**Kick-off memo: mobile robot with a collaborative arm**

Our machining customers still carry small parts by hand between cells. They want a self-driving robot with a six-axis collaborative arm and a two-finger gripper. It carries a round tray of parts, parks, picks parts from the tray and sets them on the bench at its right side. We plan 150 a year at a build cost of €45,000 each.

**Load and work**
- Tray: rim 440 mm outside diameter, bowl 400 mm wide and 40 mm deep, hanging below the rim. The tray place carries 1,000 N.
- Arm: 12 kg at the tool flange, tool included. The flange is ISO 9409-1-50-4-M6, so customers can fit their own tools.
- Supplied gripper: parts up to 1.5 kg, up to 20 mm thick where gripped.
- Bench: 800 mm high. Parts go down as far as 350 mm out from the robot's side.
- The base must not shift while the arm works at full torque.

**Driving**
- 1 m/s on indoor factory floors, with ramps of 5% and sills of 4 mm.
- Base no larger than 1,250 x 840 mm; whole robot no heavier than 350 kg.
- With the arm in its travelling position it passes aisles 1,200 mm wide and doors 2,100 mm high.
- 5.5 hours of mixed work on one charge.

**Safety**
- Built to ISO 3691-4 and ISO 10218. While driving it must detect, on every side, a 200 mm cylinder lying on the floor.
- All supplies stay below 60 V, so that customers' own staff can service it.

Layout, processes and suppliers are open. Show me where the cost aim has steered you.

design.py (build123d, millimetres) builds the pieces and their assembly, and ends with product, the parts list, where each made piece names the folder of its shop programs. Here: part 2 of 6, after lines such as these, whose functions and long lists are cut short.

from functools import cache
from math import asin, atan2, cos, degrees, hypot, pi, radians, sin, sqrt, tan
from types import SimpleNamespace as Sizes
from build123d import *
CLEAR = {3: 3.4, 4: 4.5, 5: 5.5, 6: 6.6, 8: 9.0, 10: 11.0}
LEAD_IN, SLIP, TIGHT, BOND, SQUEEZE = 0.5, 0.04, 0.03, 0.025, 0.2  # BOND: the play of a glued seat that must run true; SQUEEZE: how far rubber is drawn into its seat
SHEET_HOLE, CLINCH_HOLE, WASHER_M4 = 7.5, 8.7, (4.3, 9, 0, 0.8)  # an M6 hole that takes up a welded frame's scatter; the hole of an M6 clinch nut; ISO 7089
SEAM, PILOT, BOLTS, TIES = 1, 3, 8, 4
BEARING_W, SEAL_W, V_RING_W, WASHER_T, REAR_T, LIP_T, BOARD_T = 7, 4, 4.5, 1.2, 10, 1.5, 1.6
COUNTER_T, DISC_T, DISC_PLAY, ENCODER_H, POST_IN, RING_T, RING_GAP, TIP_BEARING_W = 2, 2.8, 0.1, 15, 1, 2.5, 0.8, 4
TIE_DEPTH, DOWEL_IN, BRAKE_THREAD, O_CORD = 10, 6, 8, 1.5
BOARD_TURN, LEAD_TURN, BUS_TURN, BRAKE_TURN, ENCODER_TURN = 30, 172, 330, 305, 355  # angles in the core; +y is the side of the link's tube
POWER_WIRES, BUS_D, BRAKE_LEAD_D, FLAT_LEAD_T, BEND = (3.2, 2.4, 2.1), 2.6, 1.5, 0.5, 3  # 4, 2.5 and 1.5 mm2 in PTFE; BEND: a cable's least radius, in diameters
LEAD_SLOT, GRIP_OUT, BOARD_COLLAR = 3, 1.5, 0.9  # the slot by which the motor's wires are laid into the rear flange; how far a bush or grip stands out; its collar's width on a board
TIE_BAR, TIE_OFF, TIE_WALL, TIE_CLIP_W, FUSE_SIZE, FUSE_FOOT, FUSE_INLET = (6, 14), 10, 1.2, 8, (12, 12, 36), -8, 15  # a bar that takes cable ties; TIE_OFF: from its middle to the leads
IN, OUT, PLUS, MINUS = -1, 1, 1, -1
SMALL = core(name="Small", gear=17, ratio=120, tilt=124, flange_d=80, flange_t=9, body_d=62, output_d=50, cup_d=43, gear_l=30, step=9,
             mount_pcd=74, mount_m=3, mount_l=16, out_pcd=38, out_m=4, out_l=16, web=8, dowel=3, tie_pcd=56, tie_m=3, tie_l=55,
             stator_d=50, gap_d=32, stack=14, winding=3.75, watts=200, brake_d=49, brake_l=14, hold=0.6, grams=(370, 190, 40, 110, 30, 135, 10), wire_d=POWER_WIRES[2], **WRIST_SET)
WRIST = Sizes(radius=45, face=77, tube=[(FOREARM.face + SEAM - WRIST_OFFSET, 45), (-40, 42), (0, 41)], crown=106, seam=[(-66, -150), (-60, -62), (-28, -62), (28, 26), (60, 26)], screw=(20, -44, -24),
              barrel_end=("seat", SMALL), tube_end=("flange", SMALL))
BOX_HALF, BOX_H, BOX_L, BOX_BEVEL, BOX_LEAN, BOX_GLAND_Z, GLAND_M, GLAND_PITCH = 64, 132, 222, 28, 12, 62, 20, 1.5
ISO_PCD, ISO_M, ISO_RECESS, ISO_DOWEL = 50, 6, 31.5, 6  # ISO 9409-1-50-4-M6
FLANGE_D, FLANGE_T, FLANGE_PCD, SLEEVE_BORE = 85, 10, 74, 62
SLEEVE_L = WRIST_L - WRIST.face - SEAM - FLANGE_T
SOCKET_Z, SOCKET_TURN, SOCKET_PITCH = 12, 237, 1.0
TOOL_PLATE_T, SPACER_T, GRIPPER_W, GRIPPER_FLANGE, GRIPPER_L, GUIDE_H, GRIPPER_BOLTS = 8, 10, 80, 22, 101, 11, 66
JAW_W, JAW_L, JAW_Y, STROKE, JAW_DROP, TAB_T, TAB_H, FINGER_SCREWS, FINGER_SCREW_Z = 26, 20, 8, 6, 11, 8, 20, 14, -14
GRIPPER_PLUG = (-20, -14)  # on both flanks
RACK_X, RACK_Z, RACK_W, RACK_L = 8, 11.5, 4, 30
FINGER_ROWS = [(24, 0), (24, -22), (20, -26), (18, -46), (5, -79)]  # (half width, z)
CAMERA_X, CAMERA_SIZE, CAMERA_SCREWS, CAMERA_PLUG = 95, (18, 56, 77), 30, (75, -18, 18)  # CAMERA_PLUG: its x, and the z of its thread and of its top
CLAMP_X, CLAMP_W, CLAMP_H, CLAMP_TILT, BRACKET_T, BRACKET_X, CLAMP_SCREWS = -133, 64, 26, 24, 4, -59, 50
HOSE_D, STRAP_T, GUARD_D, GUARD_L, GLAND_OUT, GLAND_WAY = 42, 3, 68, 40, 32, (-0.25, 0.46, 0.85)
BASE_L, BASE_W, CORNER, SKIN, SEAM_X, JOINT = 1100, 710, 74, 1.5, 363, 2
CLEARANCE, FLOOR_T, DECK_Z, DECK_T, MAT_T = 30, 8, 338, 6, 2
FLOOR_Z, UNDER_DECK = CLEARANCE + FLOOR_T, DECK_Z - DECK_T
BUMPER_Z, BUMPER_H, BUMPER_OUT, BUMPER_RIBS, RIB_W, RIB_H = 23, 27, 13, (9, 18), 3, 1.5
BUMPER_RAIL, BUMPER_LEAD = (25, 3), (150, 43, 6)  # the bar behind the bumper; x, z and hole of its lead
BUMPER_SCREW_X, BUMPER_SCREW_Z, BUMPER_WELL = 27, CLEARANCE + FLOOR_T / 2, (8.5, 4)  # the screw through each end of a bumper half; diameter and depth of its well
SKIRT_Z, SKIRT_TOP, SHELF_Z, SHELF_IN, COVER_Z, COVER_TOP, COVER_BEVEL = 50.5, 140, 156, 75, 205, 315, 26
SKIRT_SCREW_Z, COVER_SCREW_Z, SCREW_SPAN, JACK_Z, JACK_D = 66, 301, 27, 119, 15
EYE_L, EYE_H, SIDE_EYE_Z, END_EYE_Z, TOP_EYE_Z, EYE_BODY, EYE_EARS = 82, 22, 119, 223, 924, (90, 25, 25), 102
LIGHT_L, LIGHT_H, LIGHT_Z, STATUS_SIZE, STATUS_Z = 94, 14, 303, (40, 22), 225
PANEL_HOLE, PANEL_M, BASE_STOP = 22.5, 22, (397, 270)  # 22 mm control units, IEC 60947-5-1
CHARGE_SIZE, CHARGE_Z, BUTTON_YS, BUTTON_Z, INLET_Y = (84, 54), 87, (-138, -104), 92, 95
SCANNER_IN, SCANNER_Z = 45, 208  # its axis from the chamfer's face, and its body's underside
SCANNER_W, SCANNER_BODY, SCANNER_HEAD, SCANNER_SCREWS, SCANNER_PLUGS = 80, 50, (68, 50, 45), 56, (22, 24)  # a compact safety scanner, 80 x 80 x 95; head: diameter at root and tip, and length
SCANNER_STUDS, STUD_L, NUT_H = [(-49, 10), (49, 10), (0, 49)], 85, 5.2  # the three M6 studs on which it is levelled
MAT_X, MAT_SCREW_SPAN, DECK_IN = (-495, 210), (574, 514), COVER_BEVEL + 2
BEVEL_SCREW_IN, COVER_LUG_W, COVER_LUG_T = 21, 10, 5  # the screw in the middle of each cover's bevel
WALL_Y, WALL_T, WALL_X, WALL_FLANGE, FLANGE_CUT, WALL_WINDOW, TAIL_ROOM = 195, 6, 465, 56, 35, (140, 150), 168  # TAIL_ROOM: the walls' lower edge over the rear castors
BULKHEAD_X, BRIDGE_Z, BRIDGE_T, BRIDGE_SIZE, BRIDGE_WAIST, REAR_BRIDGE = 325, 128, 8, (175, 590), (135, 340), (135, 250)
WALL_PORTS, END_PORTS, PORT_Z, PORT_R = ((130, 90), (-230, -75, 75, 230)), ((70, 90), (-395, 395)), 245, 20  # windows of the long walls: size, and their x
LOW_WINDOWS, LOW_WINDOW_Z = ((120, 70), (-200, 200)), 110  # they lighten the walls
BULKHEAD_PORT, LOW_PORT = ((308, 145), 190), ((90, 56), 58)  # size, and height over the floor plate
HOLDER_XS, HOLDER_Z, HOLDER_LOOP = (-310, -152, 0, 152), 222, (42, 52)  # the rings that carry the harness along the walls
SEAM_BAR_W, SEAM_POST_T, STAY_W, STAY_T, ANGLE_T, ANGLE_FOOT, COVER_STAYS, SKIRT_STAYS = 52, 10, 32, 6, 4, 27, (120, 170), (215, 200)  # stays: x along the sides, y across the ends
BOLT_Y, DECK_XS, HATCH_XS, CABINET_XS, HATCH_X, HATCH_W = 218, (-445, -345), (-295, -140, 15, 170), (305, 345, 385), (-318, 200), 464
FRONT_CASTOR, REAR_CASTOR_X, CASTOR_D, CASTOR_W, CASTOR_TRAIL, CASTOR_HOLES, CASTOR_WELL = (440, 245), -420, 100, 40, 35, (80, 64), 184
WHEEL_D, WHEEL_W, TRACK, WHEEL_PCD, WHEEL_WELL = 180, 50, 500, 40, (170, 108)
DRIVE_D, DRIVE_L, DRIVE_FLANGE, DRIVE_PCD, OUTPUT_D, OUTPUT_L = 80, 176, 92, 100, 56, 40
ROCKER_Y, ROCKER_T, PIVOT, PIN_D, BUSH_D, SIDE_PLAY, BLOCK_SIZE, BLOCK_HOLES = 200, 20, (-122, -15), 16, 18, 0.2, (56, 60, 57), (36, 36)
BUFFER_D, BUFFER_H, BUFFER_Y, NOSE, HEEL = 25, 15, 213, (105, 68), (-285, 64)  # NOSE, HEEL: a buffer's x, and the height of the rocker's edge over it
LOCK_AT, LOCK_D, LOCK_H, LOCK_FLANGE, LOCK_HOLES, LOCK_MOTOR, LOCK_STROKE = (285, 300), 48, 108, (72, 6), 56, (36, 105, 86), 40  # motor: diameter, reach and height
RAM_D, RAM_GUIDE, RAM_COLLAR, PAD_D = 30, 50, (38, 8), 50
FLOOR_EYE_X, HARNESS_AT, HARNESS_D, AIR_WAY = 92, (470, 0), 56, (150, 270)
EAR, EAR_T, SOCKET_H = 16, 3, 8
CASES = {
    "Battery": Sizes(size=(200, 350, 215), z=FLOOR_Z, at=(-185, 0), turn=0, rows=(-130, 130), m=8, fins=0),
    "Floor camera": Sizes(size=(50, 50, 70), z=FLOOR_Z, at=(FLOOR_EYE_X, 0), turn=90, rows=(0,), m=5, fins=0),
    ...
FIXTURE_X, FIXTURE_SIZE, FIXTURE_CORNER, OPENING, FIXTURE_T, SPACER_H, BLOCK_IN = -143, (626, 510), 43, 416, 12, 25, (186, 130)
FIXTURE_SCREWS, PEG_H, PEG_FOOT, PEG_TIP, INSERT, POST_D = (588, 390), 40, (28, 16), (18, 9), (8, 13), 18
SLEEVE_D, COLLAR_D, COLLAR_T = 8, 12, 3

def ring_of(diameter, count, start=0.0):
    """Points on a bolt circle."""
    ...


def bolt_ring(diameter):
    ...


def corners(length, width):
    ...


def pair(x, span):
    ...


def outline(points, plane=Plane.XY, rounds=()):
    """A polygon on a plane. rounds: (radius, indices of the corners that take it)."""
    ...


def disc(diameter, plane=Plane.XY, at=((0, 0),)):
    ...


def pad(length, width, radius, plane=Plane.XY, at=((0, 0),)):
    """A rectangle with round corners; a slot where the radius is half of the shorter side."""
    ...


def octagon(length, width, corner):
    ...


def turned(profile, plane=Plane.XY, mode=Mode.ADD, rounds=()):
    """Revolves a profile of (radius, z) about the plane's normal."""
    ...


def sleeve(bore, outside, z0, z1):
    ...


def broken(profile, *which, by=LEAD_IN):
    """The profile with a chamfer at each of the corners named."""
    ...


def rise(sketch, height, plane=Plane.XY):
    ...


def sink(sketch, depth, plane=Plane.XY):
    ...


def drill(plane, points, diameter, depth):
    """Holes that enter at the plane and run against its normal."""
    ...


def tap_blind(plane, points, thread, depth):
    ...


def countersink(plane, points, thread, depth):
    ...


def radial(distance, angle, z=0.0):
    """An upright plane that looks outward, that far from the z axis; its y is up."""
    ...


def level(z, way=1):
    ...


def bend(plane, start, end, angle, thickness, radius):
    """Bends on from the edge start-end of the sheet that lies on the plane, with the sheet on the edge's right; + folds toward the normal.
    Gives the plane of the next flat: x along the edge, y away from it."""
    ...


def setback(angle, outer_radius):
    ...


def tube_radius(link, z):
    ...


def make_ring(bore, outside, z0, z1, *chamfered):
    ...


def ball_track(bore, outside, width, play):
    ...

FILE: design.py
def make_inner_ring(bore, outside, width):
    with BuildPart() as ring:
        turned(broken([(bore / 2, width), (bore / 2, 0), *ball_track(bore, outside, width, 0)], 0, 1, by=0.2))
    return ring.part


def make_outer_ring(bore, outside, width):
    with BuildPart() as ring:
        turned(broken([(outside / 2, width), (outside / 2, 0), *ball_track(bore, outside, width, 0.05)], 0, 1, by=0.2))
    return ring.part


def shaft_bearing(c):
    return c.shaft_d, c.bearing_d, BEARING_W


def tip_bearing(c):
    return c.tip_d, c.tip_bearing_d, TIP_BEARING_W


def make_wave_washer(c):
    """Preloads both bearings."""
    return make_ring(c.bearing_d - 5, c.bearing_d - 0.8, c.front_z + BEARING_W, c.front_z + BEARING_W + WASHER_T)


def make_shaft_seal(c):
    back = c.gear_z + 2 - SEAL_W
    with BuildPart() as seal:
        turned([(c.seal_d / 2 + 0.02, back), (c.seal_d / 2 + 0.02, back + SEAL_W), (c.seal_d / 2 - 0.8, back + SEAL_W), (c.seal_d / 2 - 0.8, back + 1), (c.shaft_d / 2 + 1.2, back + 1),
                (c.shaft_d / 2 + 1, back + 3.2), (c.shaft_d / 2 - SQUEEZE, back + 3), (c.shaft_d / 2 + 0.6, back)])
    return seal.part


def make_v_ring(c):
    """Sits on the cable tube and runs on the input shaft's end, so that no grease creeps between them to the brake."""
    tube, lip, heel = c.tube_d / 2, c.nose_d / 2 - 0.7, c.nose_z + 2
    with BuildPart() as ring:
        turned([(tube - SQUEEZE, c.cup_z), (tube + 1.8, c.cup_z), (tube + 1.8, heel), (tube + 0.8, heel), (lip, c.nose_z - SQUEEZE), (lip - 0.6, c.nose_z - SQUEEZE), (tube - SQUEEZE, heel)])
    return ring.part


def make_bush(hole, length, wall, collar=2):
    """A rubber lining for a cable's way; z = 0 is the face that its collar lies on."""
    r = hole / 2
    with BuildPart() as bush:
        turned([(r - wall, GRIP_OUT), (r + collar, GRIP_OUT), (r + collar, 0), (r + SQUEEZE, 0), (r + SQUEEZE, -length), (r - wall, -length)], rounds=[(1, [0])])
    return bush.part


def make_cable_bush(c):
    """Carries the cable tube's bore on through the web of the driven link."""
    return make_bush(c.bore_d + 1, c.web, 2.5)


def make_board_bush(c):
    return make_bush(c.tip_d, BOARD_T + GRIP_OUT, (c.tip_d - c.way_d) / 2, BOARD_COLLAR)


def lane(strand, radius, way=1):
    """Where a strand lies in a grip or a tie: the two 48 V wires side by side, the bus lead under them, the tool's lead alone in the middle."""
    return {"bus": (0, -radius), "tool": (0, 0)}.get(strand) or (way * strand * radius * cos(radians(30)), radius / 2)


def make_grip(c, hole, length, collar, strands):
    """A rubber plug with a tight way for each lead. It is slit to take leads that have their plugs on, and is then pressed into its hole."""
    r, top = hole / 2, level(GRIP_OUT)
    with BuildPart() as grip:
        turned([(0, GRIP_OUT), (r + collar, GRIP_OUT), (r + collar, 0), (r + SQUEEZE, 0), (r + SQUEEZE, -length), (0, -length)])
        for strand in strands:
            x, y = lane(strand, c.lane_r)
            drill(top, [(x, y)], (c.wire_d if strand in (PLUS, MINUS) else BUS_D) - SQUEEZE, length + GRIP_OUT)
            sink(pad(hole, SQUEEZE, 0, top.rotated((0, 0, degrees(atan2(y, x)))), [(hypot(x, y) + r, 0)]), length + GRIP_OUT)
    return grip.part


def make_web_grip(c):
    return make_grip(c, c.bore_d + 1, c.web, 2, (PLUS, MINUS, "bus"))


def make_board_grip(c):
    """The last core's tube carries the tool's lead only."""
    return make_grip(c, c.tip_d, BOARD_T + GRIP_OUT, BOARD_COLLAR, ("tool",) if c is SMALL else (PLUS, MINUS, "bus"))


def make_lead_sleeve(c):
    """Slit, to go round the motor's wires."""
    with BuildPart() as body:
        turned(sleeve(c.lead_d + 0.2, c.lead_hole + 2 * SQUEEZE, 0, REAR_T))
        sink(pad(c.lead_hole, SQUEEZE, 0, level(REAR_T), [(c.lead_hole / 2, 0)]), REAR_T)
    return body.part


def edge_clip():
    """Two sprung legs that are pushed over a bar's edge from +z; the bar runs along x, TIE_OFF toward -y."""
    (thick, high), wall = TIE_BAR, TIE_WALL
    half = [(thick / 2 + wall, high / 2 + wall), (thick / 2 + wall, -3), (thick / 2 + 0.3, -3), (thick / 2 - 0.1, -1.5), (thick / 2, 0), (thick / 2, high / 2)]
    extrude(outline([(y - TIE_OFF, z) for y, z in half + [(-y, z) for y, z in half[::-1]]], Plane.YZ), TIE_CLIP_W / 2, both=True)


def tie_radius(d):
    """From the middle of three tied leads to the middle of each."""
    return d / sqrt(3)


def make_lead_tie(d):
    """A cable tie on an edge clip, drawn tight round three leads of that diameter."""
    bore, band = 2 * tie_radius(d) + d - SQUEEZE, level(-1.8)
    with BuildPart() as tie:
        edge_clip()
        rise(disc(bore + 2 * TIE_WALL, band), 3.6)
        rise(pad(5, TIE_OFF - TIE_BAR[0] / 2 - TIE_WALL / 2, 0, band, [(0, (TIE_BAR[0] / 2 + TIE_WALL / 2 - TIE_OFF) / 2)]), 3.6)
        drill(band.offset(3.6), [(0, 0)], bore, 3.6)
    return tie.part


def make_wrist_fuse():
    """An in-line holder on an edge clip; the fuse is pulled from under the lid at its top."""
    length, width, height = FUSE_SIZE
    with BuildPart() as holder:
        edge_clip()
        rise(pad(length, width, 2, level(FUSE_FOOT)), height)
        rise(pad(length + 1, width + 1, 2.5, level(FUSE_FOOT + height - 8)), 8)
    return holder.part


def make_o_ring(c):
    with BuildPart() as ring:
        Torus((c.cup_d + 2.5 + O_CORD) / 2, O_CORD / 2)
    return ring.part


def posts(c):
    return ring_of(2 * c.post_r, 3, BOARD_TURN)


def hexagon(key, plane):
    with BuildSketch(plane) as sketch:
        RegularPolygon(key / 2, 6, major_radius=False)
    return sketch.sketch


def make_brake(c):
    """Spring-applied: the armature clamps the disc against the steel counter plate, whose spigot centres the brake in the rear flange."""
    bore, spigot, pocket = c.bearing_d / 2 - 2.5, c.bearing_d / 2 - SLIP / 2, c.disc_d / 2 + 0.5
    counter, armature, notch = c.rear_z - COUNTER_T, c.disc_z - DISC_PLAY, level(c.rear_z).rotated((0, 0, LEAD_TURN))
    profile = [(bore, c.bearing_z), (spigot, c.bearing_z), (spigot, c.rear_z), (c.body_d / 2, c.rear_z), (c.body_d / 2, c.rear_z - c.ear_t), (c.brake_d / 2, c.rear_z - c.ear_t), (c.brake_d / 2, c.brake_z),
               (bore, c.brake_z), (bore, armature), (pocket, armature), (pocket, counter), (bore, counter)]
    with BuildPart() as brake:
        turned(broken(profile, 1, by=0.3))
        drill(level(c.rear_z), ring_of(c.tie_pcd, TIES, 45), CLEAR[c.tie_m], c.ear_t)
        drill(level(c.brake_z + POST_IN), posts(c), 6 + SLIP, POST_IN)
        drill(level(c.brake_z + POST_IN + BRAKE_THREAD), posts(c), 3, BRAKE_THREAD)
        sink(pad(40, c.lead_hole, c.lead_hole / 2, notch, [(c.lead_r - c.lead_hole / 2 + 20, 0)]), c.brake_l)
    return brake.part


def make_brake_hub(c):
    """Pressed on the shaft, against the rear bearing's inner ring; the disc slides on its hexagon."""
    end = c.disc_z - 1.5
    with BuildPart() as hub:
        rise(hexagon(c.hex_key, level(end)), c.rear_z - end)
        turned(broken(sleeve(0, c.hex_key / cos(radians(30)) - 0.2, end, c.rear_z), 1, by=1), mode=Mode.INTERSECT)
        rise(disc(c.hex_key - 0.2, level(c.rear_z)), c.bearing_z - c.rear_z)
        drill(level(c.bearing_z), [(0, 0)], c.nose_d - TIGHT, c.bearing_z - end)
    return hub.part


def make_brake_disc(c):
    """Lined on both faces."""
    with BuildPart() as rotor:
        rise(disc(c.disc_d, level(c.disc_z)), DISC_T)
        sink(hexagon(c.hex_key + SLIP, level(c.disc_z + DISC_T)), DISC_T)
    return rotor.part


def make_encoder_head(c):
    """Reads a ring on each side, and centres the cable tube's bearing between them. Its three posts stand in the brake's recesses and carry the drive board."""
    deck = level(c.head_z)
    with BuildPart() as head:
        rise(disc(c.head_d, deck), TIP_BEARING_W)
        for angle in (0, 120, 240):
            rise(pad(c.post_r, 5, 0, deck.rotated((0, 0, BOARD_TURN + angle)), [(c.post_r / 2, 0)]), TIP_BEARING_W)
        rise(disc(6, level(c.board_z), posts(c)), ENCODER_H + POST_IN)
        drill(level(c.brake_z + POST_IN), posts(c), CLEAR[3], ENCODER_H + POST_IN)
        drill(level(c.brake_z), [(0, 0)], c.tip_bearing_d, ENCODER_H)
    return head.part


def make_motor_ring(c):
    """Bonded on the shaft's ground end, against its shoulder."""
    return make_ring(c.tail_d + BOND, c.ring_d, c.tail_z, c.tail_z + RING_T)


def make_output_ring(c):
    """Bonded on the cable tube's tip, with its hub against the bearing's inner ring."""
    bore, hub, face = (c.tip_d + 0.01 + BOND) / 2, c.tip_d / 2 + 0.9, c.tip_z + RING_T
    with BuildPart() as ring:
        turned([(bore, c.tip_z), (c.ring_d / 2, c.tip_z), (c.ring_d / 2, face), (hub, face), (hub, c.head_z), (bore, c.head_z)])
    return ring.part


# ================================================================ tool
def make_tool_sleeve():
    """Turns with A6; z = 0 is its face on the tool flange."""
    floor = SLEEVE_L - PILOT - SMALL.web
    profile = [(SLEEVE_BORE / 2, 0), (FLANGE_D / 2, 0), (WRIST.radius, SLEEVE_L - 10), (WRIST.radius, SLEEVE_L), (SMALL.output_d / 2, SLEEVE_L), (SMALL.output_d / 2, SLEEVE_L - PILOT),
               (SMALL.bore_d / 2 + 0.5, SLEEVE_L - PILOT), (SMALL.bore_d / 2 + 0.5, floor), (SLEEVE_BORE / 2, floor)]
    with BuildPart() as body:
        turned(broken(profile, 0, 3, 4))
        drill(level(SLEEVE_L - PILOT), bolt_ring(SMALL.out_pcd), CLEAR[SMALL.out_m], SMALL.web)
        drill(level(SLEEVE_L - PILOT), [(SMALL.out_pcd / 2, 0)], SMALL.dowel, SMALL.web)
        tap_blind(level(0, -1), ring_of(FLANGE_PCD, 4), 4, 10)
        drill(radial(FLANGE_D / 2 + 2, SOCKET_TURN, SOCKET_Z), [(0, 0)], 8, 15)
    return body.part


def make_tool_flange():
    """ISO 9409-1-50-4-M6."""
    spigot = SLEEVE_BORE / 2 - SLIP / 2
    profile = [(ISO_RECESS / 2, 0), (FLANGE_D / 2, 0), (FLANGE_D / 2, FLANGE_T), (spigot, FLANGE_T), (spigot, FLANGE_T + 2), (10, FLANGE_T + 2), (10, 6), (ISO_RECESS / 2, 6)]
    with BuildPart() as flange:
        turned(broken(profile, 0, 1, 4))
        drill(level(0, -1), ring_of(ISO_PCD, 4, 45), ISO_M, FLANGE_T + 2)
        drill(level(0, -1), [(ISO_PCD / 2, 0)], ISO_DOWEL, FLANGE_T + 2)
        countersink(level(0, -1), ring_of(FLANGE_PCD, 4), 4, FLANGE_T)
    return flange.part


def make_tool_plate():
    half, tip, heel = GRIPPER_W / 2 + 3, CAMERA_X + CAMERA_SIZE[0] / 2, BRACKET_X - 11
    side = [(heel, 24), (-half, 24), (-half, half), (half, half), (half, 25), (tip, 25)]
    with BuildPart() as plate:
        rise(outline(side + [(x, -y) for x, y in side[::-1]], rounds=[(4, range(12))]), TOOL_PLATE_T)
        top = level(TOOL_PLATE_T)
        countersink(level(0, -1), ring_of(ISO_PCD, 4, 45), ISO_M, TOOL_PLATE_T)
        drill(top, [(ISO_PCD / 2, 0)], ISO_DOWEL, TOOL_PLATE_T)
        drill(top, corners(GRIPPER_BOLTS, GRIPPER_BOLTS) + pair(BRACKET_X, 24), 5, TOOL_PLATE_T)
        drill(top, pair(CAMERA_X, CAMERA_SCREWS), CLEAR[4], TOOL_PLATE_T)
        drill(top, [(CAMERA_PLUG[0], 0)], 11, TOOL_PLATE_T)
    return plate.part


def make_gripper_spacer():
    with BuildPart() as spacer:
        rise(pad(GRIPPER_W + 4, GRIPPER_W + 4, 4), SPACER_T)
        drill(level(SPACER_T), corners(GRIPPER_BOLTS, GRIPPER_BOLTS), CLEAR[5], SPACER_T)
    return spacer.part


def make_hose_bracket():
    with BuildPart() as bracket:
        length = BRACKET_X + 10 - CLAMP_X + CLAMP_W / 2
        rise(pad(length, CLAMP_W, 6, at=[(BRACKET_X + 10 - length / 2, 0)]), BRACKET_T)
        drill(level(BRACKET_T), pair(BRACKET_X, 24) + pair(CLAMP_X, CLAMP_SCREWS), CLEAR[5], BRACKET_T)
        drill(level(BRACKET_T), [(CLAMP_X, 0)], 34, BRACKET_T)
    return bracket.part


def make_hose_clamp():
    """A block with a swivel socket for the hose's end."""
    socket = Plane.XY.rotated((0, -CLAMP_TILT, 0)).moved(Location((0, 0, CLAMP_H - 2)))
    with BuildPart() as clamp:
        rise(pad(CLAMP_W, CLAMP_W, 10), CLAMP_H)
        turned([(0, -8), (22, -8), (29, 12), (29, 38), (0, 38)], socket)
        with Locations(socket.offset(33)), Locations((-31, 0), (31, 0)):
            Cylinder(6, 22, rotation=(90, 0, 0))
        with Locations(socket.offset(33)), Locations((-32, 0), (32, 0)):
            Cylinder(2, 22, rotation=(90, 0, 0), mode=Mode.SUBTRACT)  # the wells of its own screws
        drill(socket.offset(38), [(0, 0)], HOSE_D + 0.5, 20)
        drill(socket.offset(38), [(0, 0)], 32, 44)
        drill(level(CLAMP_H), [(0, 0)], 32, CLAMP_H)
        drill(level(0, -1), pair(0, CLAMP_SCREWS), 5, 12)
    return clamp.part


def make_gripper():
    """z = 0 is its mounting face. Each jaw runs in a closed T-slot, its rack beside the motor's pinion."""
    guide = level(-GRIPPER_L - GUIDE_H)
    slots = pair(0, 2 * JAW_Y + JAW_L)
    with BuildPart() as gripper:
        rise(pad(GRIPPER_W, GRIPPER_W, 4, level(-GRIPPER_FLANGE)), GRIPPER_FLANGE)
        rise(outline(octagon(GRIPPER_W, GRIPPER_W, 22), level(-GRIPPER_L)), GRIPPER_L)
        rise(outline(octagon(64, GRIPPER_W - 4, 12), guide), GUIDE_H)
        sink(pad(JAW_W + 0.1, JAW_L + 2 * STROKE, 0, guide.offset(5), slots), 5)
        sink(pad(JAW_W + 8.1, JAW_L + 2 * STROKE, 0, guide.offset(11.1), slots), 6.1)
        sink(pad(RACK_W + 1, 2 * (JAW_Y + JAW_L + STROKE + 1), 0, guide.offset(RACK_Z + RACK_W + 0.5), [(-RACK_X, 0), (RACK_X, 0)]), RACK_W + 1)
        drill(Plane.XY, corners(GRIPPER_BOLTS, GRIPPER_BOLTS), CLEAR[5], GRIPPER_FLANGE)
        for side in (90, 270):
            flank = radial(GRIPPER_W / 2, side)
            rise(disc(12, flank, [GRIPPER_PLUG]), 6, flank)
            sink(pad(3, GRIPPER_L - GRIPPER_FLANGE - 8, 0, flank, [(x, -(GRIPPER_L + GRIPPER_FLANGE + 8) / 2) for x in (-9, 9)]), 2, flank)  # grooves for sensors
    return gripper.part


def make_jaw():
    """z = 0 is the guide's underside, y = 0 the jaw's inner face."""
    with BuildPart() as jaw:
        rise(pad(JAW_W + 8, JAW_L, 0, level(5.05), [(0, JAW_L / 2)]), 6)
        rise(pad(JAW_W, JAW_L, 0, level(-JAW_DROP), [(0, JAW_L / 2)]), JAW_DROP + 6)
        rise(pad(RACK_W, JAW_L, 0, level(RACK_Z - 1), [(RACK_X, JAW_L / 2)]), 2)
        rise(pad(RACK_W, JAW_L + RACK_L, 0, level(RACK_Z), [(RACK_X, (JAW_L - RACK_L) / 2)]), RACK_W)
        rise(pad(JAW_W, TAB_T, 0, level(-JAW_DROP - TAB_H), [(0, TAB_T / 2)]), TAB_H)
        drill(Plane((0, TAB_T, FINGER_SCREW_Z - JAW_DROP), (1, 0, 0), (0, 1, 0)), [(-FINGER_SCREWS / 2, 0), (FINGER_SCREWS / 2, 0)], 4, TAB_T)
    return jaw.part


def make_finger():
    """z = 0 is its top, y = 0 the jaw's inner face."""
    inner, tip = STROKE - JAW_Y, FINGER_ROWS[-1][1]
    back = Plane((0, JAW_L, FINGER_SCREW_Z), (1, 0, 0), (0, 1, 0))
    screws = [(-FINGER_SCREWS / 2, 0), (FINGER_SCREWS / 2, 0)]
    with BuildPart() as finger:
        extrude(outline(FINGER_ROWS + [(-x, z) for x, z in FINGER_ROWS[::-1]], Plane.XZ, [(3, [4, 5])]), 40, both=True)
        extrude(outline([(inner, 0), (JAW_L, 0), (JAW_L, -40), (inner + 8, tip), (inner, tip)], Plane.YZ), 40, both=True, mode=Mode.INTERSECT)
        sink(pad(JAW_W + 0.4, 2 * TAB_T, 0), TAB_H + 0.4)
        drill(back, screws, CLEAR[4], JAW_L)
        drill(back, screws, WASHER_M4[1] + 0.5, 7)
    return finger.part


def make_tool_camera():
    with BuildPart() as camera:
        rise(pad(*CAMERA_SIZE[:2], 3, level(6 - CAMERA_SIZE[2])), CAMERA_SIZE[2] - 6)
        rise(disc(16, level(-CAMERA_SIZE[2])), 6)
        drill(Plane.XY, pair(0, CAMERA_SCREWS), 4, 10)
        drill(radial(CAMERA_SIZE[0] / 2, 180, CAMERA_PLUG[1] + TOOL_PLATE_T), [(0, 0)], 8, 7)
    return camera.part


def make_camera_plug():
    """Angled: it is screwed into the camera's side and stands up through the tool plate. z = 0 is the flange's face."""
    x, z, top = CAMERA_PLUG
    neck = CAMERA_X - CAMERA_SIZE[0] / 2 - x
    with BuildPart() as plug:
        turned([(0, z - 6), (5, z - 6), (5, top - 10), (3.8, top), (0, top)])
        turned([(0, 0), (4.8, 0), (4.8, neck), (4, neck), (4, neck + 6), (0, neck + 6)], radial(0, 0, z))
    return plug.part


def make_tool_socket():
    with BuildPart() as socket:
        turned([(0, -10), (4, -10), (4, 0.3), (6, 0.3), (6, 6), (0, 6)])
    return socket.part


def make_strap(link, z, width, eye, heading):
    """A band round the link at z, with an eye for the hose; in the link's coordinates."""
    low, high = (tube_radius(link, z + side * width / 2) + 0.1 for side in (-1, 1))
    hose = Plane(eye, z_dir=heading)
    with BuildPart() as strap:
        turned([(0, z - width / 2), (low + STRAP_T, z - width / 2), (high + STRAP_T, z + width / 2), (0, z + width / 2)])
        turned(sleeve(0, HOSE_D + 12, -15, 15), hose)
        post = Plane((0, 0, z), z_dir=Vector(eye) - Vector(0, 0, z))
        rise(disc(22, post), (Vector(eye) - post.origin).length, post)
        turned([(0, z - 60), (low + (low - high) * (60 / width - 0.5), z - 60), (high - (low - high) * (60 / width - 0.5), z + 60), (0, z + 60)], mode=Mode.SUBTRACT)
        drill(hose.offset(40), [(0, 0)], HOSE_D + 0.5, 80)
    return strap.part


def make_hose_guard():
    with BuildPart() as guard:
        turned(sleeve(HOSE_D, GUARD_D, -GUARD_L / 2, GUARD_L / 2), rounds=[(10, [1, 2])])
        for side in (90, 270):
            drill(radial(GUARD_D / 2, side), [(way * (HOSE_D + GUARD_D) / 4, 0) for way in (-1, 1)], 6, GUARD_D / 2 - 5)
    return guard.part


def make_hose_gland():
    """An elbow for the hose, on an M20 x 1.5 barrel; the hose leaves along GLAND_WAY."""
    stub = Plane((0, 0, GLAND_OUT), z_dir=GLAND_WAY)
    with BuildPart() as gland:
        turned([(0, -10), (GLAND_M / 2, -10), (GLAND_M / 2, 0), (22, 0), (22, GLAND_OUT), (0, GLAND_OUT)])
        with Locations(stub):
            Sphere(27)
        turned(sleeve(0, HOSE_D + 8, 0, 34), stub)
        drill(stub.offset(34), [(0, 0)], HOSE_D + 0.5, 34)
        drill(level(GLAND_OUT + 4), [(0, 0)], 15, GLAND_OUT + 20)
    return gland.part


# ================================================================ covers of the base: drawn as seen from inside, y is the height, z points inward
def cover_face(plane, left, right, bottom, top, profile, mitres=(0, 0)):
    """One upright face with its flanges. profile: (angle, length between the mould lines) for each flange.
    mitres: 1 at an end that meets another face at a corner, where the flanges are cut back."""
    outer, slope = 2 * SKIN, tan(radians(22.5))
    back = lambda angle: setback(angle, outer if angle > 0 else SKIN)
    ends = lambda depth: [x + way * mitre * max(back(45), depth * slope + 0.15) for x, way, mitre in zip((left, right), (1, -1), mitres)]
    (x0, x1), height = ends(0), top - back(profile[0][0])
    rise(outline([(x0, bottom), (x1, bottom), (x1, height), (x0, height)], plane), SKIN, plane)
    flat, edge = plane, ((x0, height), (x1, height))
    for k, (angle, length) in enumerate(profile):
        flat = bend(flat, *edge, angle, SKIN, SKIN)
        length -= back(angle) + (back(profile[k + 1][0]) if k + 1 < len(profile) else 0)
        depth = max(plane.to_local_coords(flat.from_local_coords((0, length + outer * (k + 1 < len(profile)), z))).Z for z in (0, SKIN))
        far = ends(depth) if angle > 0 else (x0, x1)
        edge = ((far[0] - x0, length), (far[1] - x0, length))
        rise(outline([(0, 0), (x1 - x0, 0), edge[1], edge[0]], flat), SKIN, flat)
        x0, x1 = far


COVER_PROFILE = [(45, COVER_BEVEL * sqrt(2))]
SKIRT_PROFILE = [(45, (SHELF_Z - SKIRT_TOP) * sqrt(2)), (45, SHELF_IN - SHELF_Z + SKIRT_TOP), (-90, COVER_Z - SHELF_Z)]
SCANNER_PROFILE = [SKIRT_PROFILE[0], (45, SKIRT_PROFILE[1][1] - 8)]  # no upstand behind the scanner's head, and the shelf ends short of the others' bend
SIDE_HALF, END_HALF, CHAMFER_L, RETURN_L = SEAM_X - JOINT / 2, BASE_W / 2 - CORNER, CORNER * sqrt(2), BASE_L / 2 - CORNER - SEAM_X - JOINT / 2


def wrap(plane, start, way, bottom, top, thickness):
    """Bends 45 degrees round an upright corner whose mould line is at x = start. Gives the next face's plane: x = 0 on the mould line, running on the same way."""
    back = setback(45, 2 * thickness)
    edge = [(start - way * back, y) for y in (top, bottom)][::way]
    after = bend(plane, *edge, 45, thickness, thickness)
    foot = after.from_local_coords(((top if way > 0 else -bottom), -back))
    return Plane(foot, after.y_dir * way, after.z_dir)


def end_wrap(bottom, top, profile, at_scanner):
    """An end face with both chamfers and returns; at_scanner: the profile of the scanner's chamfer. Gives the planes of the chamfers and of the returns, by side."""
    chamfers, returns, height = {}, {}, top - setback(45, 2 * SKIN)
    cover_face(Plane.XY, -END_HALF, END_HALF, bottom, top, profile, (1, 1))
    for way in (-1, 1):
        chamfers[way] = wrap(Plane.XY, way * END_HALF, way, bottom, height, SKIN)
        cover_face(chamfers[way], *sorted((0, way * CHAMFER_L)), bottom, top, at_scanner if way > 0 else profile, (1, 1))
        returns[way] = wrap(chamfers[way], way * CHAMFER_L, way, bottom, height, SKIN)
        cover_face(returns[way], *sorted((0, way * RETURN_L)), bottom, top, profile, (way > 0, way < 0))
    return chamfers, returns


def pierce(plane, points, diameter, thickness=SKIN):
    drill(plane.offset(thickness), points, diameter, thickness)


def window(plane, size, radius, at, thickness=SKIN):
    sink(pad(*size, radius, plane.offset(thickness), at), thickness, plane)


def bevel_hole():
    drill(Plane((0, COVER_TOP + BEVEL_SCREW_IN, BEVEL_SCREW_IN), (1, 0, 0), (0, 1, -1)), [(0, 0)], CLEAR[5], SKIN)


def make_side_cover():
    with BuildPart() as cover:
        cover_face(Plane.XY, -SIDE_HALF, SIDE_HALF, COVER_Z, COVER_TOP, COVER_PROFILE)
        bevel_hole()
        pierce(Plane.XY, [(way * (SEAM_X - SCREW_SPAN / 2), COVER_SCREW_Z) for way in (-1, 1)], SHEET_HOLE)
    return cover.part


def make_side_skirt():
    with BuildPart() as skirt:
        cover_face(Plane.XY, -SIDE_HALF, SIDE_HALF, SKIRT_Z, SKIRT_TOP, SKIRT_PROFILE)
        pierce(Plane.XY, [(way * (SEAM_X - SCREW_SPAN / 2), SKIRT_SCREW_Z) for way in (-1, 1)], SHEET_HOLE)
        pierce(Plane.XY, [(way * SEAM_X, JACK_Z) for way in (-1, 1)], JACK_D + 1)
        window(Plane.XY, (EYE_L, EYE_H), EYE_H / 2, [(0, SIDE_EYE_Z)])
    return skirt.part


def make_end_cover():
    """Front and rear are alike: the scanner's display in one chamfer, the stop button on the other side."""
    with BuildPart() as cover:
        chamfers, returns = end_wrap(COVER_Z, COVER_TOP, COVER_PROFILE, COVER_PROFILE)
        bevel_hole()
        window(Plane.XY, (EYE_L, EYE_H), EYE_H / 2, [(0, END_EYE_Z)])
        window(chamfers[1], STATUS_SIZE, 3, [(CHAMFER_L / 2, STATUS_Z)])
        pierce(returns[-1], [(BASE_STOP[0] - BASE_L / 2 + CORNER, BASE_STOP[1])], PANEL_HOLE)
        for way in (-1, 1):
            window(chamfers[way], (LIGHT_L, LIGHT_H), 2, [(way * CHAMFER_L / 2, LIGHT_Z)])
            pierce(returns[way], [(way * (RETURN_L + JOINT / 2 - SCREW_SPAN / 2), COVER_SCREW_Z)], SHEET_HOLE)
    return cover.part


def end_skirt(front):
    with BuildPart() as skirt:
        _, returns = end_wrap(SKIRT_Z, SKIRT_TOP, SKIRT_PROFILE, SCANNER_PROFILE)
        for way in (-1, 1):
            pierce(returns[way], [(way * (RETURN_L + JOINT / 2 - SCREW_SPAN / 2), SKIRT_SCREW_Z)], SHEET_HOLE)
            pierce(returns[way], [(way * (RETURN_L + JOINT / 2), JACK_Z)], JACK_D + 1)
        if front:
            window(Plane.XY, CHARGE_SIZE, 4, [(0, CHARGE_Z)])
            pierce(Plane.XY, [(-y, BUTTON_Z) for y in (*BUTTON_YS, INLET_Y)], PANEL_HOLE)
    return skirt.part


def make_front_skirt():
    return end_skirt(True)


def make_rear_skirt():
    return end_skirt(False)


def make_scanner_mat():
    """Keeps the shelf from mirroring the scanner's light; x runs along the base's side from the seam."""
    with BuildPart() as mat:
        rise(outline([(0, 0), (102, 0), (160, 58), (134, 84), (103, 53), (0, 53)], rounds=[(40, [1]), (18, [2, 3])]), 1)
    return mat.part


def base_line(inset):
    """The base's outline, so far inside its covers."""
    return octagon(BASE_L - 2 * inset, BASE_W - 2 * inset, CORNER - inset * (2 - sqrt(2)))


def scan_roof(start, end):
    """Shuts the scanners' groove from the skirt's upstand to the cover, between two x."""
    with BuildSketch() as roof:
        add(outline(base_line(SKIN + 0.5), rounds=[(2, range(8))]))
        add(outline(base_line(SHELF_IN + SKIN)), mode=Mode.SUBTRACT)
        add(pad(end - start, BASE_W, 0, at=[((start + end) / 2, 0)]), mode=Mode.INTERSECT)
    return roof.sketch


def make_side_roof():
    with BuildPart() as roof:
        rise(scan_roof(-SIDE_HALF, SIDE_HALF).faces().sort_by(Axis.Y)[0], SKIN)
    return roof.part


def make_end_roof():
    """The scanner's head hangs through it."""
    with BuildPart() as roof:
        rise(scan_roof(SIDE_HALF + JOINT, BASE_L), SKIN)
        notch = SCANNER_HEAD[0] + 6
        window(Plane(AT_CORNER), (notch, 2 * notch), notch / 2, [(0, SCANNER_IN + notch / 2)])
    return roof.part


def make_bumper_rail():
    """Backs half of the bumper, and is welded round the floor plate's edge; drawn like the covers."""
    (height, t), ((x, half), (corner_x, y)) = BUMPER_RAIL, base_line(SKIN - BUMPER_RAIL[1])[1:3]
    low, top, back, chamfer, side = BUMPER_Z, BUMPER_Z + height, setback(45, 2 * t), hypot(x - corner_x, y - half), corner_x - JOINT / 2
    flat = lambda plane, x0, x1: rise(pad(abs(x1 - x0), height, 0, plane, [((x0 + x1) / 2, (low + top) / 2)]), t, plane)
    with BuildPart() as rail:
        flat(Plane.XY, back - half, half - back)
        for way in (-1, 1):
            corner = wrap(Plane.XY, way * half, way, low, top, t)
            flat(corner, way * back, way * (chamfer - back))
            leg = wrap(corner, way * chamfer, way, low, top, t)
            flat(leg, way * back, way * side)
            pierce(leg, [(way * (corner_x - BUMPER_SCREW_X), BUMPER_SCREW_Z)], SHEET_HOLE, t)
        pierce(leg, [(corner_x - BUMPER_LEAD[0], BUMPER_LEAD[1])], BUMPER_LEAD[2], t)
    return rail.part


def make_bumper():
    """Half of the switching edge, round one end of the base, with two ribs along its face and a sunk screw at each end."""
    with BuildPart() as bumper:
        rise(outline(base_line(RIB_H - BUMPER_OUT), rounds=[(60 - RIB_H, range(8))]), BUMPER_H)
        fillet(bumper.edges().filter_by(Axis.Z, reverse=True), 7)
        for z in BUMPER_RIBS:
            rise(outline(base_line(-BUMPER_OUT), level(z - RIB_W / 2), [(60, range(8))]), RIB_W)
        sink(outline(base_line(SKIN - BUMPER_RAIL[1]), level(BUMPER_H), [(2 * BUMPER_RAIL[1], range(8))]), BUMPER_H)
        split(bisect_by=Plane.YZ.offset(JOINT / 2), keep=Keep.TOP)
        for side, way in ((270, 1), (90, -1)):
            face, screw = radial(BASE_W / 2 + BUMPER_OUT, side, BUMPER_SCREW_Z - BUMPER_Z), [(way * BUMPER_SCREW_X, 0)]
            drill(face, screw, *BUMPER_WELL)
            drill(face, screw, CLEAR[4], BUMPER_OUT)
    return bumper.part

# ================================================================ chassis
def case_holes(name):
    """Where a bought case's screws stand, in its own coordinates."""
    case = CASES[name]
    return [(way * (case.size[0] + EAR) / 2, y) for way in (-1, 1) for y in case.rows]


def case_places(name):
    case = CASES[name]
    return [Location((case.at[0], way * case.at[1], case.z), (0, 0, case.turn)) for way in ((1, -1) if name in ("Wheel driver", "Contactor") else (1,))]


def case_screws(*names):
    return [place * Pos(*hole, EAR_T) for name in names for place in case_places(name) for hole in case_holes(name)]


def plan(places):
    return [(place.position.X, place.position.Y) for place in places]


def side_points(points):
    return [(x, way * y) for way in (-1, 1) for x, y in points]


FLOOR_CASES = ["Floor camera", "Wheel driver", "Contactor", "Main fuse", "Charge relay", "Precharge unit", "Converter", "Network switch"]
BRIDGE_CASES = ["Computer", "Safety controller", "Terminal block", "Inlet relay"]
BLOCK_Y = ROCKER_Y + ROCKER_T + 1 + SIDE_PLAY + BLOCK_SIZE[1] / 2
BLOCK_SCREWS = side_points([(PIVOT[0] + x, BLOCK_Y + y) for x, y in corners(*BLOCK_HOLES)])
EYE_FOOT_Y = BASE_W / 2 - SKIN - 0.5 - EYE_BODY[2]
EYE_FOOT_SCREWS = side_points([(x, EYE_FOOT_Y + 13) for x in (-58, 58)])
CHARGE_X = BASE_L / 2 - SKIN - 0.5
CHARGE_SCREWS = [(CHARGE_X - 20, y) for y in (-56, 56)]
CASTORS = side_points([(REAR_CASTOR_X, ROCKER_Y + ROCKER_T / 2)]) + side_points([FRONT_CASTOR])
BUFFERS = side_points([(x, BUFFER_Y) for x, _ in (NOSE, HEEL)])
LOCKS = side_points([LOCK_AT])
LOCK_SCREWS = [(x + u, y + v) for x, y in LOCKS for u, v in corners(LOCK_HOLES, LOCK_HOLES)]
STAY_HOLES = [(way * STAY_W / 4, ANGLE_FOOT - 8) for way in (-1, 1)]
STAY_SCREWS = side_points([(way * SKIRT_STAYS[0] + x, BASE_W / 2 - SKIN - y) for way in (-1, 1) for x, y in STAY_HOLES])
FLOOR_EDGES = [radial(BASE_W / 2 - SKIN, side, BUMPER_SCREW_Z - CLEARANCE) for side in (270, 90)]
BUMPER_SCREWS, BUMPER_THREAD = [(-BUMPER_SCREW_X, 0), (BUMPER_SCREW_X, 0)], 11
CABINET_BOLTS = side_points([(x, BOLT_Y) for x in CABINET_XS])
DECK_SCREWS, HATCH_SCREWS = (side_points([(x, BOLT_Y) for x in xs]) for xs in (DECK_XS, HATCH_XS))
FIXTURE_HOLES, MAT_SCREWS = ([(FIXTURE_X + x, y) for x, y in corners(*span)] for span in (FIXTURE_SCREWS, MAT_SCREW_SPAN))


def make_floor_plate():
    top = level(FLOOR_T)
    with BuildPart() as floor:
        rise(outline(base_line(SKIN), rounds=[(BUMPER_RAIL[1], range(8))]), FLOOR_T)
        drill(top, CASTORS, CASTOR_WELL, FLOOR_T)
        sink(pad(*WHEEL_WELL, 10, top, side_points([(0, WALL_Y - 4 + WHEEL_WELL[1] / 2)])), FLOOR_T)
        drill(top, [(FLOOR_EYE_X, 0)], 36, FLOOR_T)
        drill(top, plan(case_screws(*FLOOR_CASES)) + EYE_FOOT_SCREWS + STAY_SCREWS + CHARGE_SCREWS, 5, FLOOR_T)
        drill(top, BUFFERS + LOCK_SCREWS, 6, FLOOR_T)
        drill(top, plan(case_screws("Battery")) + BLOCK_SCREWS, 8, FLOOR_T)
        drill(top, LOCKS, PAD_D + 4, FLOOR_T)
        for edge in FLOOR_EDGES:
            tap_blind(edge, BUMPER_SCREWS, 4, BUMPER_THREAD)
    return floor.part


def make_long_wall(way):
    """Stands on the floor plate and the front bridge; its flange carries the deck and the hatch, and is cut back at the scanners. z points outward; way is 1 where x runs forward."""
    top, width, length = UNDER_DECK - 2 * WALL_T, WALL_FLANGE - WALL_T, 2 * WALL_X
    half = lambda step: [(WALL_WINDOW[0] / 2, WALL_WINDOW[1]), (WALL_WINDOW[0] / 2, FLOOR_Z), (BULKHEAD_X, FLOOR_Z), (BULKHEAD_X, step), (WALL_X, step), (WALL_X, top)]
    right, left = (half(BRIDGE_Z + BRIDGE_T), half(TAIL_ROOM))[::way]
    with BuildPart() as wall:
        rise(outline(right + [(-x, y) for x, y in left[::-1]], rounds=[(10, [0, 11, 8 if way > 0 else 3])]), WALL_T)
        flange = bend(Plane.XY, (-WALL_X, top), (WALL_X, top), 90, WALL_T, WALL_T)
        rise(outline([(0, 0), (length, 0), (length, width - FLANGE_CUT), (length - FLANGE_CUT, width), (FLANGE_CUT, width), (0, width - FLANGE_CUT)], flange), WALL_T, flange)
        for (size, xs), z in ((WALL_PORTS, PORT_Z), (END_PORTS, PORT_Z), (LOW_WINDOWS, LOW_WINDOW_Z)):
            window(Plane.XY, size, PORT_R, [(x, z) for x in xs], WALL_T)
        pierce(Plane.XY, [(way * x, HOLDER_Z) for x in HOLDER_XS], 5, WALL_T)
        across = BOLT_Y - WALL_Y - WALL_T
        pierce(flange, [(WALL_X + way * x, across) for x in DECK_XS + HATCH_XS], 6, WALL_T)
        pierce(flange, [(WALL_X + way * x, across) for x in CABINET_XS], CLEAR[8], WALL_T)
    return wall.part


def make_right_wall():
    return make_long_wall(1)


def make_left_wall():
    return make_long_wall(-1)


def make_bulkhead():
    width, height = 2 * (WALL_Y - WALL_T), UNDER_DECK - FLOOR_Z - 2
    with BuildPart() as bulkhead:
        rise(pad(width, height, 0, at=[(0, height / 2)]), WALL_T)
        for size, z in (BULKHEAD_PORT, LOW_PORT):
            window(Plane.XY, size, PORT_R, [(0, z)], WALL_T)
    return bulkhead.part


def make_edging(size):
    """Lines a window that cables cross; z = 0 is the face that its lip lies on."""
    grown = lambda by, z: pad(size[0] + 2 * by, size[1] + 2 * by, PORT_R + by, level(z))
    with BuildPart() as edging:
        rise(grown(4, 0), 1.5)
        rise(grown(SQUEEZE, -WALL_T), WALL_T)
        sink(grown(-2, 1.5), WALL_T + 1.5)
    return edging.part


def make_harness_holder():
    """A ring on a foot; z = 0 lies on the wall, y is up from its screw."""
    ring = Plane((-6, 8 + HOLDER_LOOP[1] / 2, 2 + HOLDER_LOOP[0] / 2), (0, 0, -1), (1, 0, 0))
    with BuildPart() as holder:
        rise(pad(12, 24, 3, at=[(0, 6)]), EAR_T)
        rise(pad(HOLDER_LOOP[0] + 4, HOLDER_LOOP[1] + 4, 8, ring), 12, ring)
        sink(pad(*HOLDER_LOOP, 6, ring.offset(12)), 12, ring)
        drill(level(EAR_T), [(0, 0)], CLEAR[5], EAR_T)
    return holder.part


def bridge_holes(way):
    return [(way * x, way * y) for x, y in plan(case_screws(*BRIDGE_CASES)) if way * x > 0]


def make_front_bridge():
    """The front castors stand under its wings."""
    (length, width), (waist, between) = BRIDGE_SIZE, BRIDGE_WAIST
    half = [(0, WALL_Y + 5), (55, width / 2), (length, width / 2), (length, WALL_Y - 10), (waist, between / 2)]
    with BuildPart() as bridge:
        rise(outline([(BULKHEAD_X + x, y) for x, y in half + [(x, -y) for x, y in half[::-1]]], rounds=[(8, range(1, 9))]), BRIDGE_T)
        drill(level(BRIDGE_T), side_points([(FRONT_CASTOR[0] + x, FRONT_CASTOR[1] + y) for x, y in corners(*CASTOR_HOLES)]), 8, BRIDGE_T)
        drill(level(BRIDGE_T), bridge_holes(1), 5, BRIDGE_T)
    return bridge.part


def make_rear_bridge():
    """Carries the computer, between the rockers' tails; x runs outward from the middle of the base."""
    length, width = REAR_BRIDGE
    with BuildPart() as bridge:
        rise(outline([(BULKHEAD_X + x, y * width / 2) for x, y in ((0, -1), (length, -1), (length, 1), (0, 1))], rounds=[(8, [1, 2])]), WALL_T)
        drill(level(WALL_T), bridge_holes(-1), 5, WALL_T)
    return bridge.part


def make_deck():
    top = level(DECK_T)
    with BuildPart() as deck:
        rise(outline(base_line(DECK_IN)), DECK_T)
        sink(pad(*AIR_WAY, 20, top, [CASES["Arm controller"].at]), DECK_T)
        countersink(top, DECK_SCREWS, 6, DECK_T)
        drill(top, CABINET_BOLTS, CLEAR[8], DECK_T)
        drill(top, FIXTURE_HOLES[:2], 6, DECK_T)
        drill(top, MAT_SCREWS, 4, DECK_T)
        drill(top, [HARNESS_AT], HARNESS_D, DECK_T)
        sink(hatch_shape(top, 1), DECK_T)
    return deck.part


def hatch_shape(plane, gap=0):
    return pad(HATCH_X[1] - HATCH_X[0] + 2 * gap, HATCH_W + 2 * gap, 10 + gap, plane, [(sum(HATCH_X) / 2, 0)])


def make_hatch():
    """Lies flush in the deck, under the mat. The battery lifts out through its opening, and the drivers and fuses lie under it."""
    with BuildPart() as hatch:
        rise(hatch_shape(Plane.XY), DECK_T)
        countersink(level(DECK_T), HATCH_SCREWS, 6, DECK_T)
        drill(level(DECK_T), FIXTURE_HOLES[2:], 6, DECK_T)
    return hatch.part


def make_deck_mat():
    half, cut = BASE_W / 2 - DECK_IN - 1, 50
    with BuildPart() as mat:
        rise(outline([(MAT_X[1], -half), (MAT_X[1], half), (MAT_X[0] + cut, half), (MAT_X[0], half - cut), (MAT_X[0], cut - half), (MAT_X[0] + cut, -half)]), MAT_T)
        drill(level(MAT_T), FIXTURE_HOLES, SLEEVE_D + 1, MAT_T)
        drill(level(MAT_T), MAT_SCREWS, CLEAR[4], MAT_T)
    return mat.part


def standing_bar(width, thickness, holes=()):
    """Stands on the floor plate's rim, behind a skirt; y is the height. holes: (thread, points)."""
    height = JACK_Z + 15 - FLOOR_Z
    with BuildPart() as bar:
        rise(pad(width, height, 0, at=[(0, FLOOR_Z + height / 2)]), thickness)
        for thread, points in holes:
            pierce(Plane.XY, points, thread, thickness)
    return bar.part


def make_skirt_post():
    """At a seam of the skirts, with the thread for a lifting eye."""
    return standing_bar(SEAM_BAR_W, SEAM_POST_T, [(6, [(way * SCREW_SPAN / 2, SKIRT_SCREW_Z) for way in (-1, 1)]), (10, [(0, JACK_Z)])])


def make_skirt_stay():
    return standing_bar(STAY_W, STAY_T)


def hanging_bar(width, screws=()):
    """Hangs from the deck, and backs a cover's bevel and face down to its lower edge."""
    t, knee, neck = STAY_T, COVER_TOP - 2, COVER_SCREW_Z - 12
    back = setback(45, 2 * t)
    side = [(STAY_W / 2, COVER_Z + 5), *([(STAY_W / 2, neck), (width / 2, neck)] if width > STAY_W else []), (width / 2, knee - back)]
    with BuildPart() as bar:
        rise(outline(side + [(-x, y) for x, y in side[::-1]]), t)
        flat = bend(Plane.XY, (-width / 2, knee - back), (width / 2, knee - back), 45, t, t)
        for length, angle in (((UNDER_DECK - knee) * sqrt(2) - 2 * back, 45), (42, 0)):
            rise(pad(width, length, 0, flat, [(width / 2, length / 2)]), t, flat)
            flat = angle and bend(flat, (0, length), (width, length), angle, t, t)
        if screws:
            pierce(Plane.XY, screws, 6, t)
    return bar.part


def make_cover_hanger():
    """At a seam of the covers."""
    return hanging_bar(SEAM_BAR_W, [(way * SCREW_SPAN / 2, COVER_SCREW_Z) for way in (-1, 1)])


def make_cover_stay():
    return hanging_bar(STAY_W)


def lug_screw_plane():
    inset = SKIN / sqrt(2)
    return Plane((BEVEL_SCREW_IN + inset, COVER_TOP + BEVEL_SCREW_IN - inset, COVER_LUG_W / 2), (0, 0, 1), (-1, 1, 0))


def make_cover_lug():
    """Lies behind a cover's bevel, and is welded to the deck's edge; x runs inward from the cover's face, y is the height."""
    knee, toe, step = COVER_TOP - SKIN * sqrt(2), BEVEL_SCREW_IN - 6, COVER_LUG_T / sqrt(2)
    with BuildPart() as lug:
        rise(outline([(DECK_IN, DECK_Z), (DECK_Z - knee, DECK_Z), (toe, knee + toe), (toe + step, knee + toe - step), (DECK_IN, knee + DECK_IN - 2 * step)]), COVER_LUG_W)
        drill(lug_screw_plane(), [(0, 0)], 4, COVER_LUG_T)
    return lug.part


def angle_bracket(width, height, foot, holes, thread, foot_holes=()):
    """An upright leg with its foot at y = 0, bent toward +z."""
    t = ANGLE_T
    with BuildPart() as bracket:
        rise(outline([(-width / 2, 2 * t), (width / 2, 2 * t), (width / 2, height), (-width / 2, height)], rounds=[(4, [2, 3])]), t)
        flat = bend(Plane.XY, (width / 2, 2 * t), (-width / 2, 2 * t), 90, t, t)
        rise(pad(width, foot - 2 * t, 0, flat, [(width / 2, foot / 2 - t)]), t, flat)
        if holes:
            pierce(Plane.XY, holes, thread, t)
        if foot_holes:
            pierce(flat, [(width / 2 + x, z - 2 * t) for x, z in foot_holes], CLEAR[5], t)
    return bracket.part


def make_side_eye_bracket():
    height = SIDE_EYE_Z - FLOOR_Z
    return angle_bracket(136, height + 14, ANGLE_FOOT, [(way * EYE_EARS / 2, height) for way in (-1, 1)], 4, [(x, y - EYE_FOOT_Y + ANGLE_T) for x, y in EYE_FOOT_SCREWS if y > 0])


def make_end_eye_bracket():
    height = UNDER_DECK - END_EYE_Z
    return angle_bracket(120, height + 14, 22, [(way * EYE_EARS / 2, height) for way in (-1, 1)], 4)


def make_side_stay():
    """Backs a side skirt. It is screwed on, since the rocker goes in past it."""
    return angle_bracket(STAY_W, JACK_Z + 15 - FLOOR_Z, ANGLE_FOOT, [], 0, STAY_HOLES)


def make_scanner_bracket():
    """The scanner hangs under it; y points inward. It is clamped between two nuts on each stud, which level the scan plane: one flat of a nut tilts it a quarter of a degree at most."""
    (side, ahead), (_, back), front = SCANNER_STUDS[1], SCANNER_STUDS[2], SCANNER_SCREWS / 2 + 8
    half = [(front, -front), (side + 9, ahead - 9), (side + 9, ahead + 9), (9, back + 9)]
    with BuildPart() as bracket:
        rise(outline(half + [(-x, y) for x, y in half[::-1]], rounds=[(4, range(8))]), ANGLE_T)
        pierce(Plane.XY, SCANNER_STUDS, SHEET_HOLE, ANGLE_T)
        pierce(Plane.XY, corners(SCANNER_SCREWS, SCANNER_SCREWS), CLEAR[5], ANGLE_T)
    return bracket.part


def make_scanner_stud():
    """z = 0 is its welded foot."""
    with BuildPart() as stud:
        turned([(0, 0), (4, 0), (4, -2), (3, -2), (3, -STUD_L), (0, -STUD_L)])
    return stud.part


def make_rocker():
    """x runs forward from the wheel's centre, y is up. Nose and heel lie over the buffers; the neck rises over the castor's swing to its seat."""
    nose, heel, seat, pivot = NOSE[1] - WHEEL_D / 2, HEEL[1] - WHEEL_D / 2, BRIDGE_Z + BRIDGE_T - WHEEL_D / 2, PIVOT[1] - 20
    tip, throat, end = NOSE[0] + BUFFER_D / 2 + 8, HEEL[0] - BUFFER_D / 2 - 10, REAR_CASTOR_X - CASTOR_HOLES[0] / 2
    under = [(end, seat), (throat - 30, seat), (throat, heel), (HEEL[0] + 30, heel), (PIVOT[0] - 20, pivot), (-70, pivot), (-55, -49), (55, -49), (68, nose), (tip, nose)]
    over = [(tip, nose + 18), (75, 10), (48, 50), (-48, 50), (-80, 14), (HEEL[0] + 5, heel + 30), (throat - 8, seat + 28), (end, seat + 12)]
    top = level(ROCKER_T)
    with BuildPart() as rocker:
        rise(outline(under + over, rounds=[(16, [1, 11, 12, 13, 14, 15, 16]), (10, [2, 5, 6, 7, 8, 10])]), ROCKER_T)
        drill(top, [(0, 0)], DRIVE_D + 1, ROCKER_T)
        drill(top, ring_of(DRIVE_PCD, 4, 45), 6, ROCKER_T)
        drill(top, [PIVOT], PIN_D, ROCKER_T)
    return rocker.part


def make_castor_seat():
    """Welded under the rocker's tail."""
    with BuildPart() as seat:
        rise(pad(CASTOR_HOLES[0] + 22, CASTOR_HOLES[1] + 22, 11), BRIDGE_T)
        drill(level(BRIDGE_T), corners(*CASTOR_HOLES), 8, BRIDGE_T)
    return seat.part


CLIP_Z = ROCKER_T + BLOCK_SIZE[1] + 2 + 2 * SIDE_PLAY
CLIP_GROOVE = (12, CLIP_Z, CLIP_Z + 1.35)  # for DIN 6799 12


def make_pivot_pin():
    """Pressed through the rocker until the clip leaves its side play."""
    (root, near, far), seat, journal = CLIP_GROOVE, (PIN_D + 0.05) / 2, (PIN_D - 0.02) / 2
    profile = [(0, 0), (seat, 0), (seat, ROCKER_T - 1), (journal, ROCKER_T), (journal, near), (root / 2, near), (root / 2, far), (journal, far), (journal, near + 5), (0, near + 5)]
    with BuildPart() as pin:
        turned(broken(profile, 1, 8, by=1))
    return pin.part


def make_pivot_block():
    length, width, height = BLOCK_SIZE
    bore = Plane((0, width / 2, WHEEL_D / 2 + PIVOT[1] - FLOOR_Z), (1, 0, 0), (0, 1, 0))
    with BuildPart() as block:
        rise(pad(length, width, 0), height)
        mouth = BUSH_D / 2 + LEAD_IN
        turned([(0, 0), (mouth, 0), (BUSH_D / 2, -LEAD_IN), (BUSH_D / 2, LEAD_IN - width), (mouth, -width), (0, -width)], bore, Mode.SUBTRACT)
        drill(level(height), corners(*BLOCK_HOLES), CLEAR[8], height)
    return block.part


def make_pivot_bush():
    with BuildPart() as bush:
        turned([(PIN_D / 2 + 0.03, 1), (12, 1), (12, 0), (BUSH_D / 2 + 0.02, 0), (BUSH_D / 2 + 0.02, -16), (PIN_D / 2 + 0.03, -16)])
    return bush.part


def make_pin_clip():
    with BuildPart() as clip:
        turned(sleeve(12, 23, 0, 1.3))
        sink(outline([(5, 3.3), (12, 6), (12, -6), (5, -3.3)], level(1.3)), 1.3)
        sink(pad(12, 10, 0, level(1.3), [(6, 0)]), 1.3)
    return clip.part
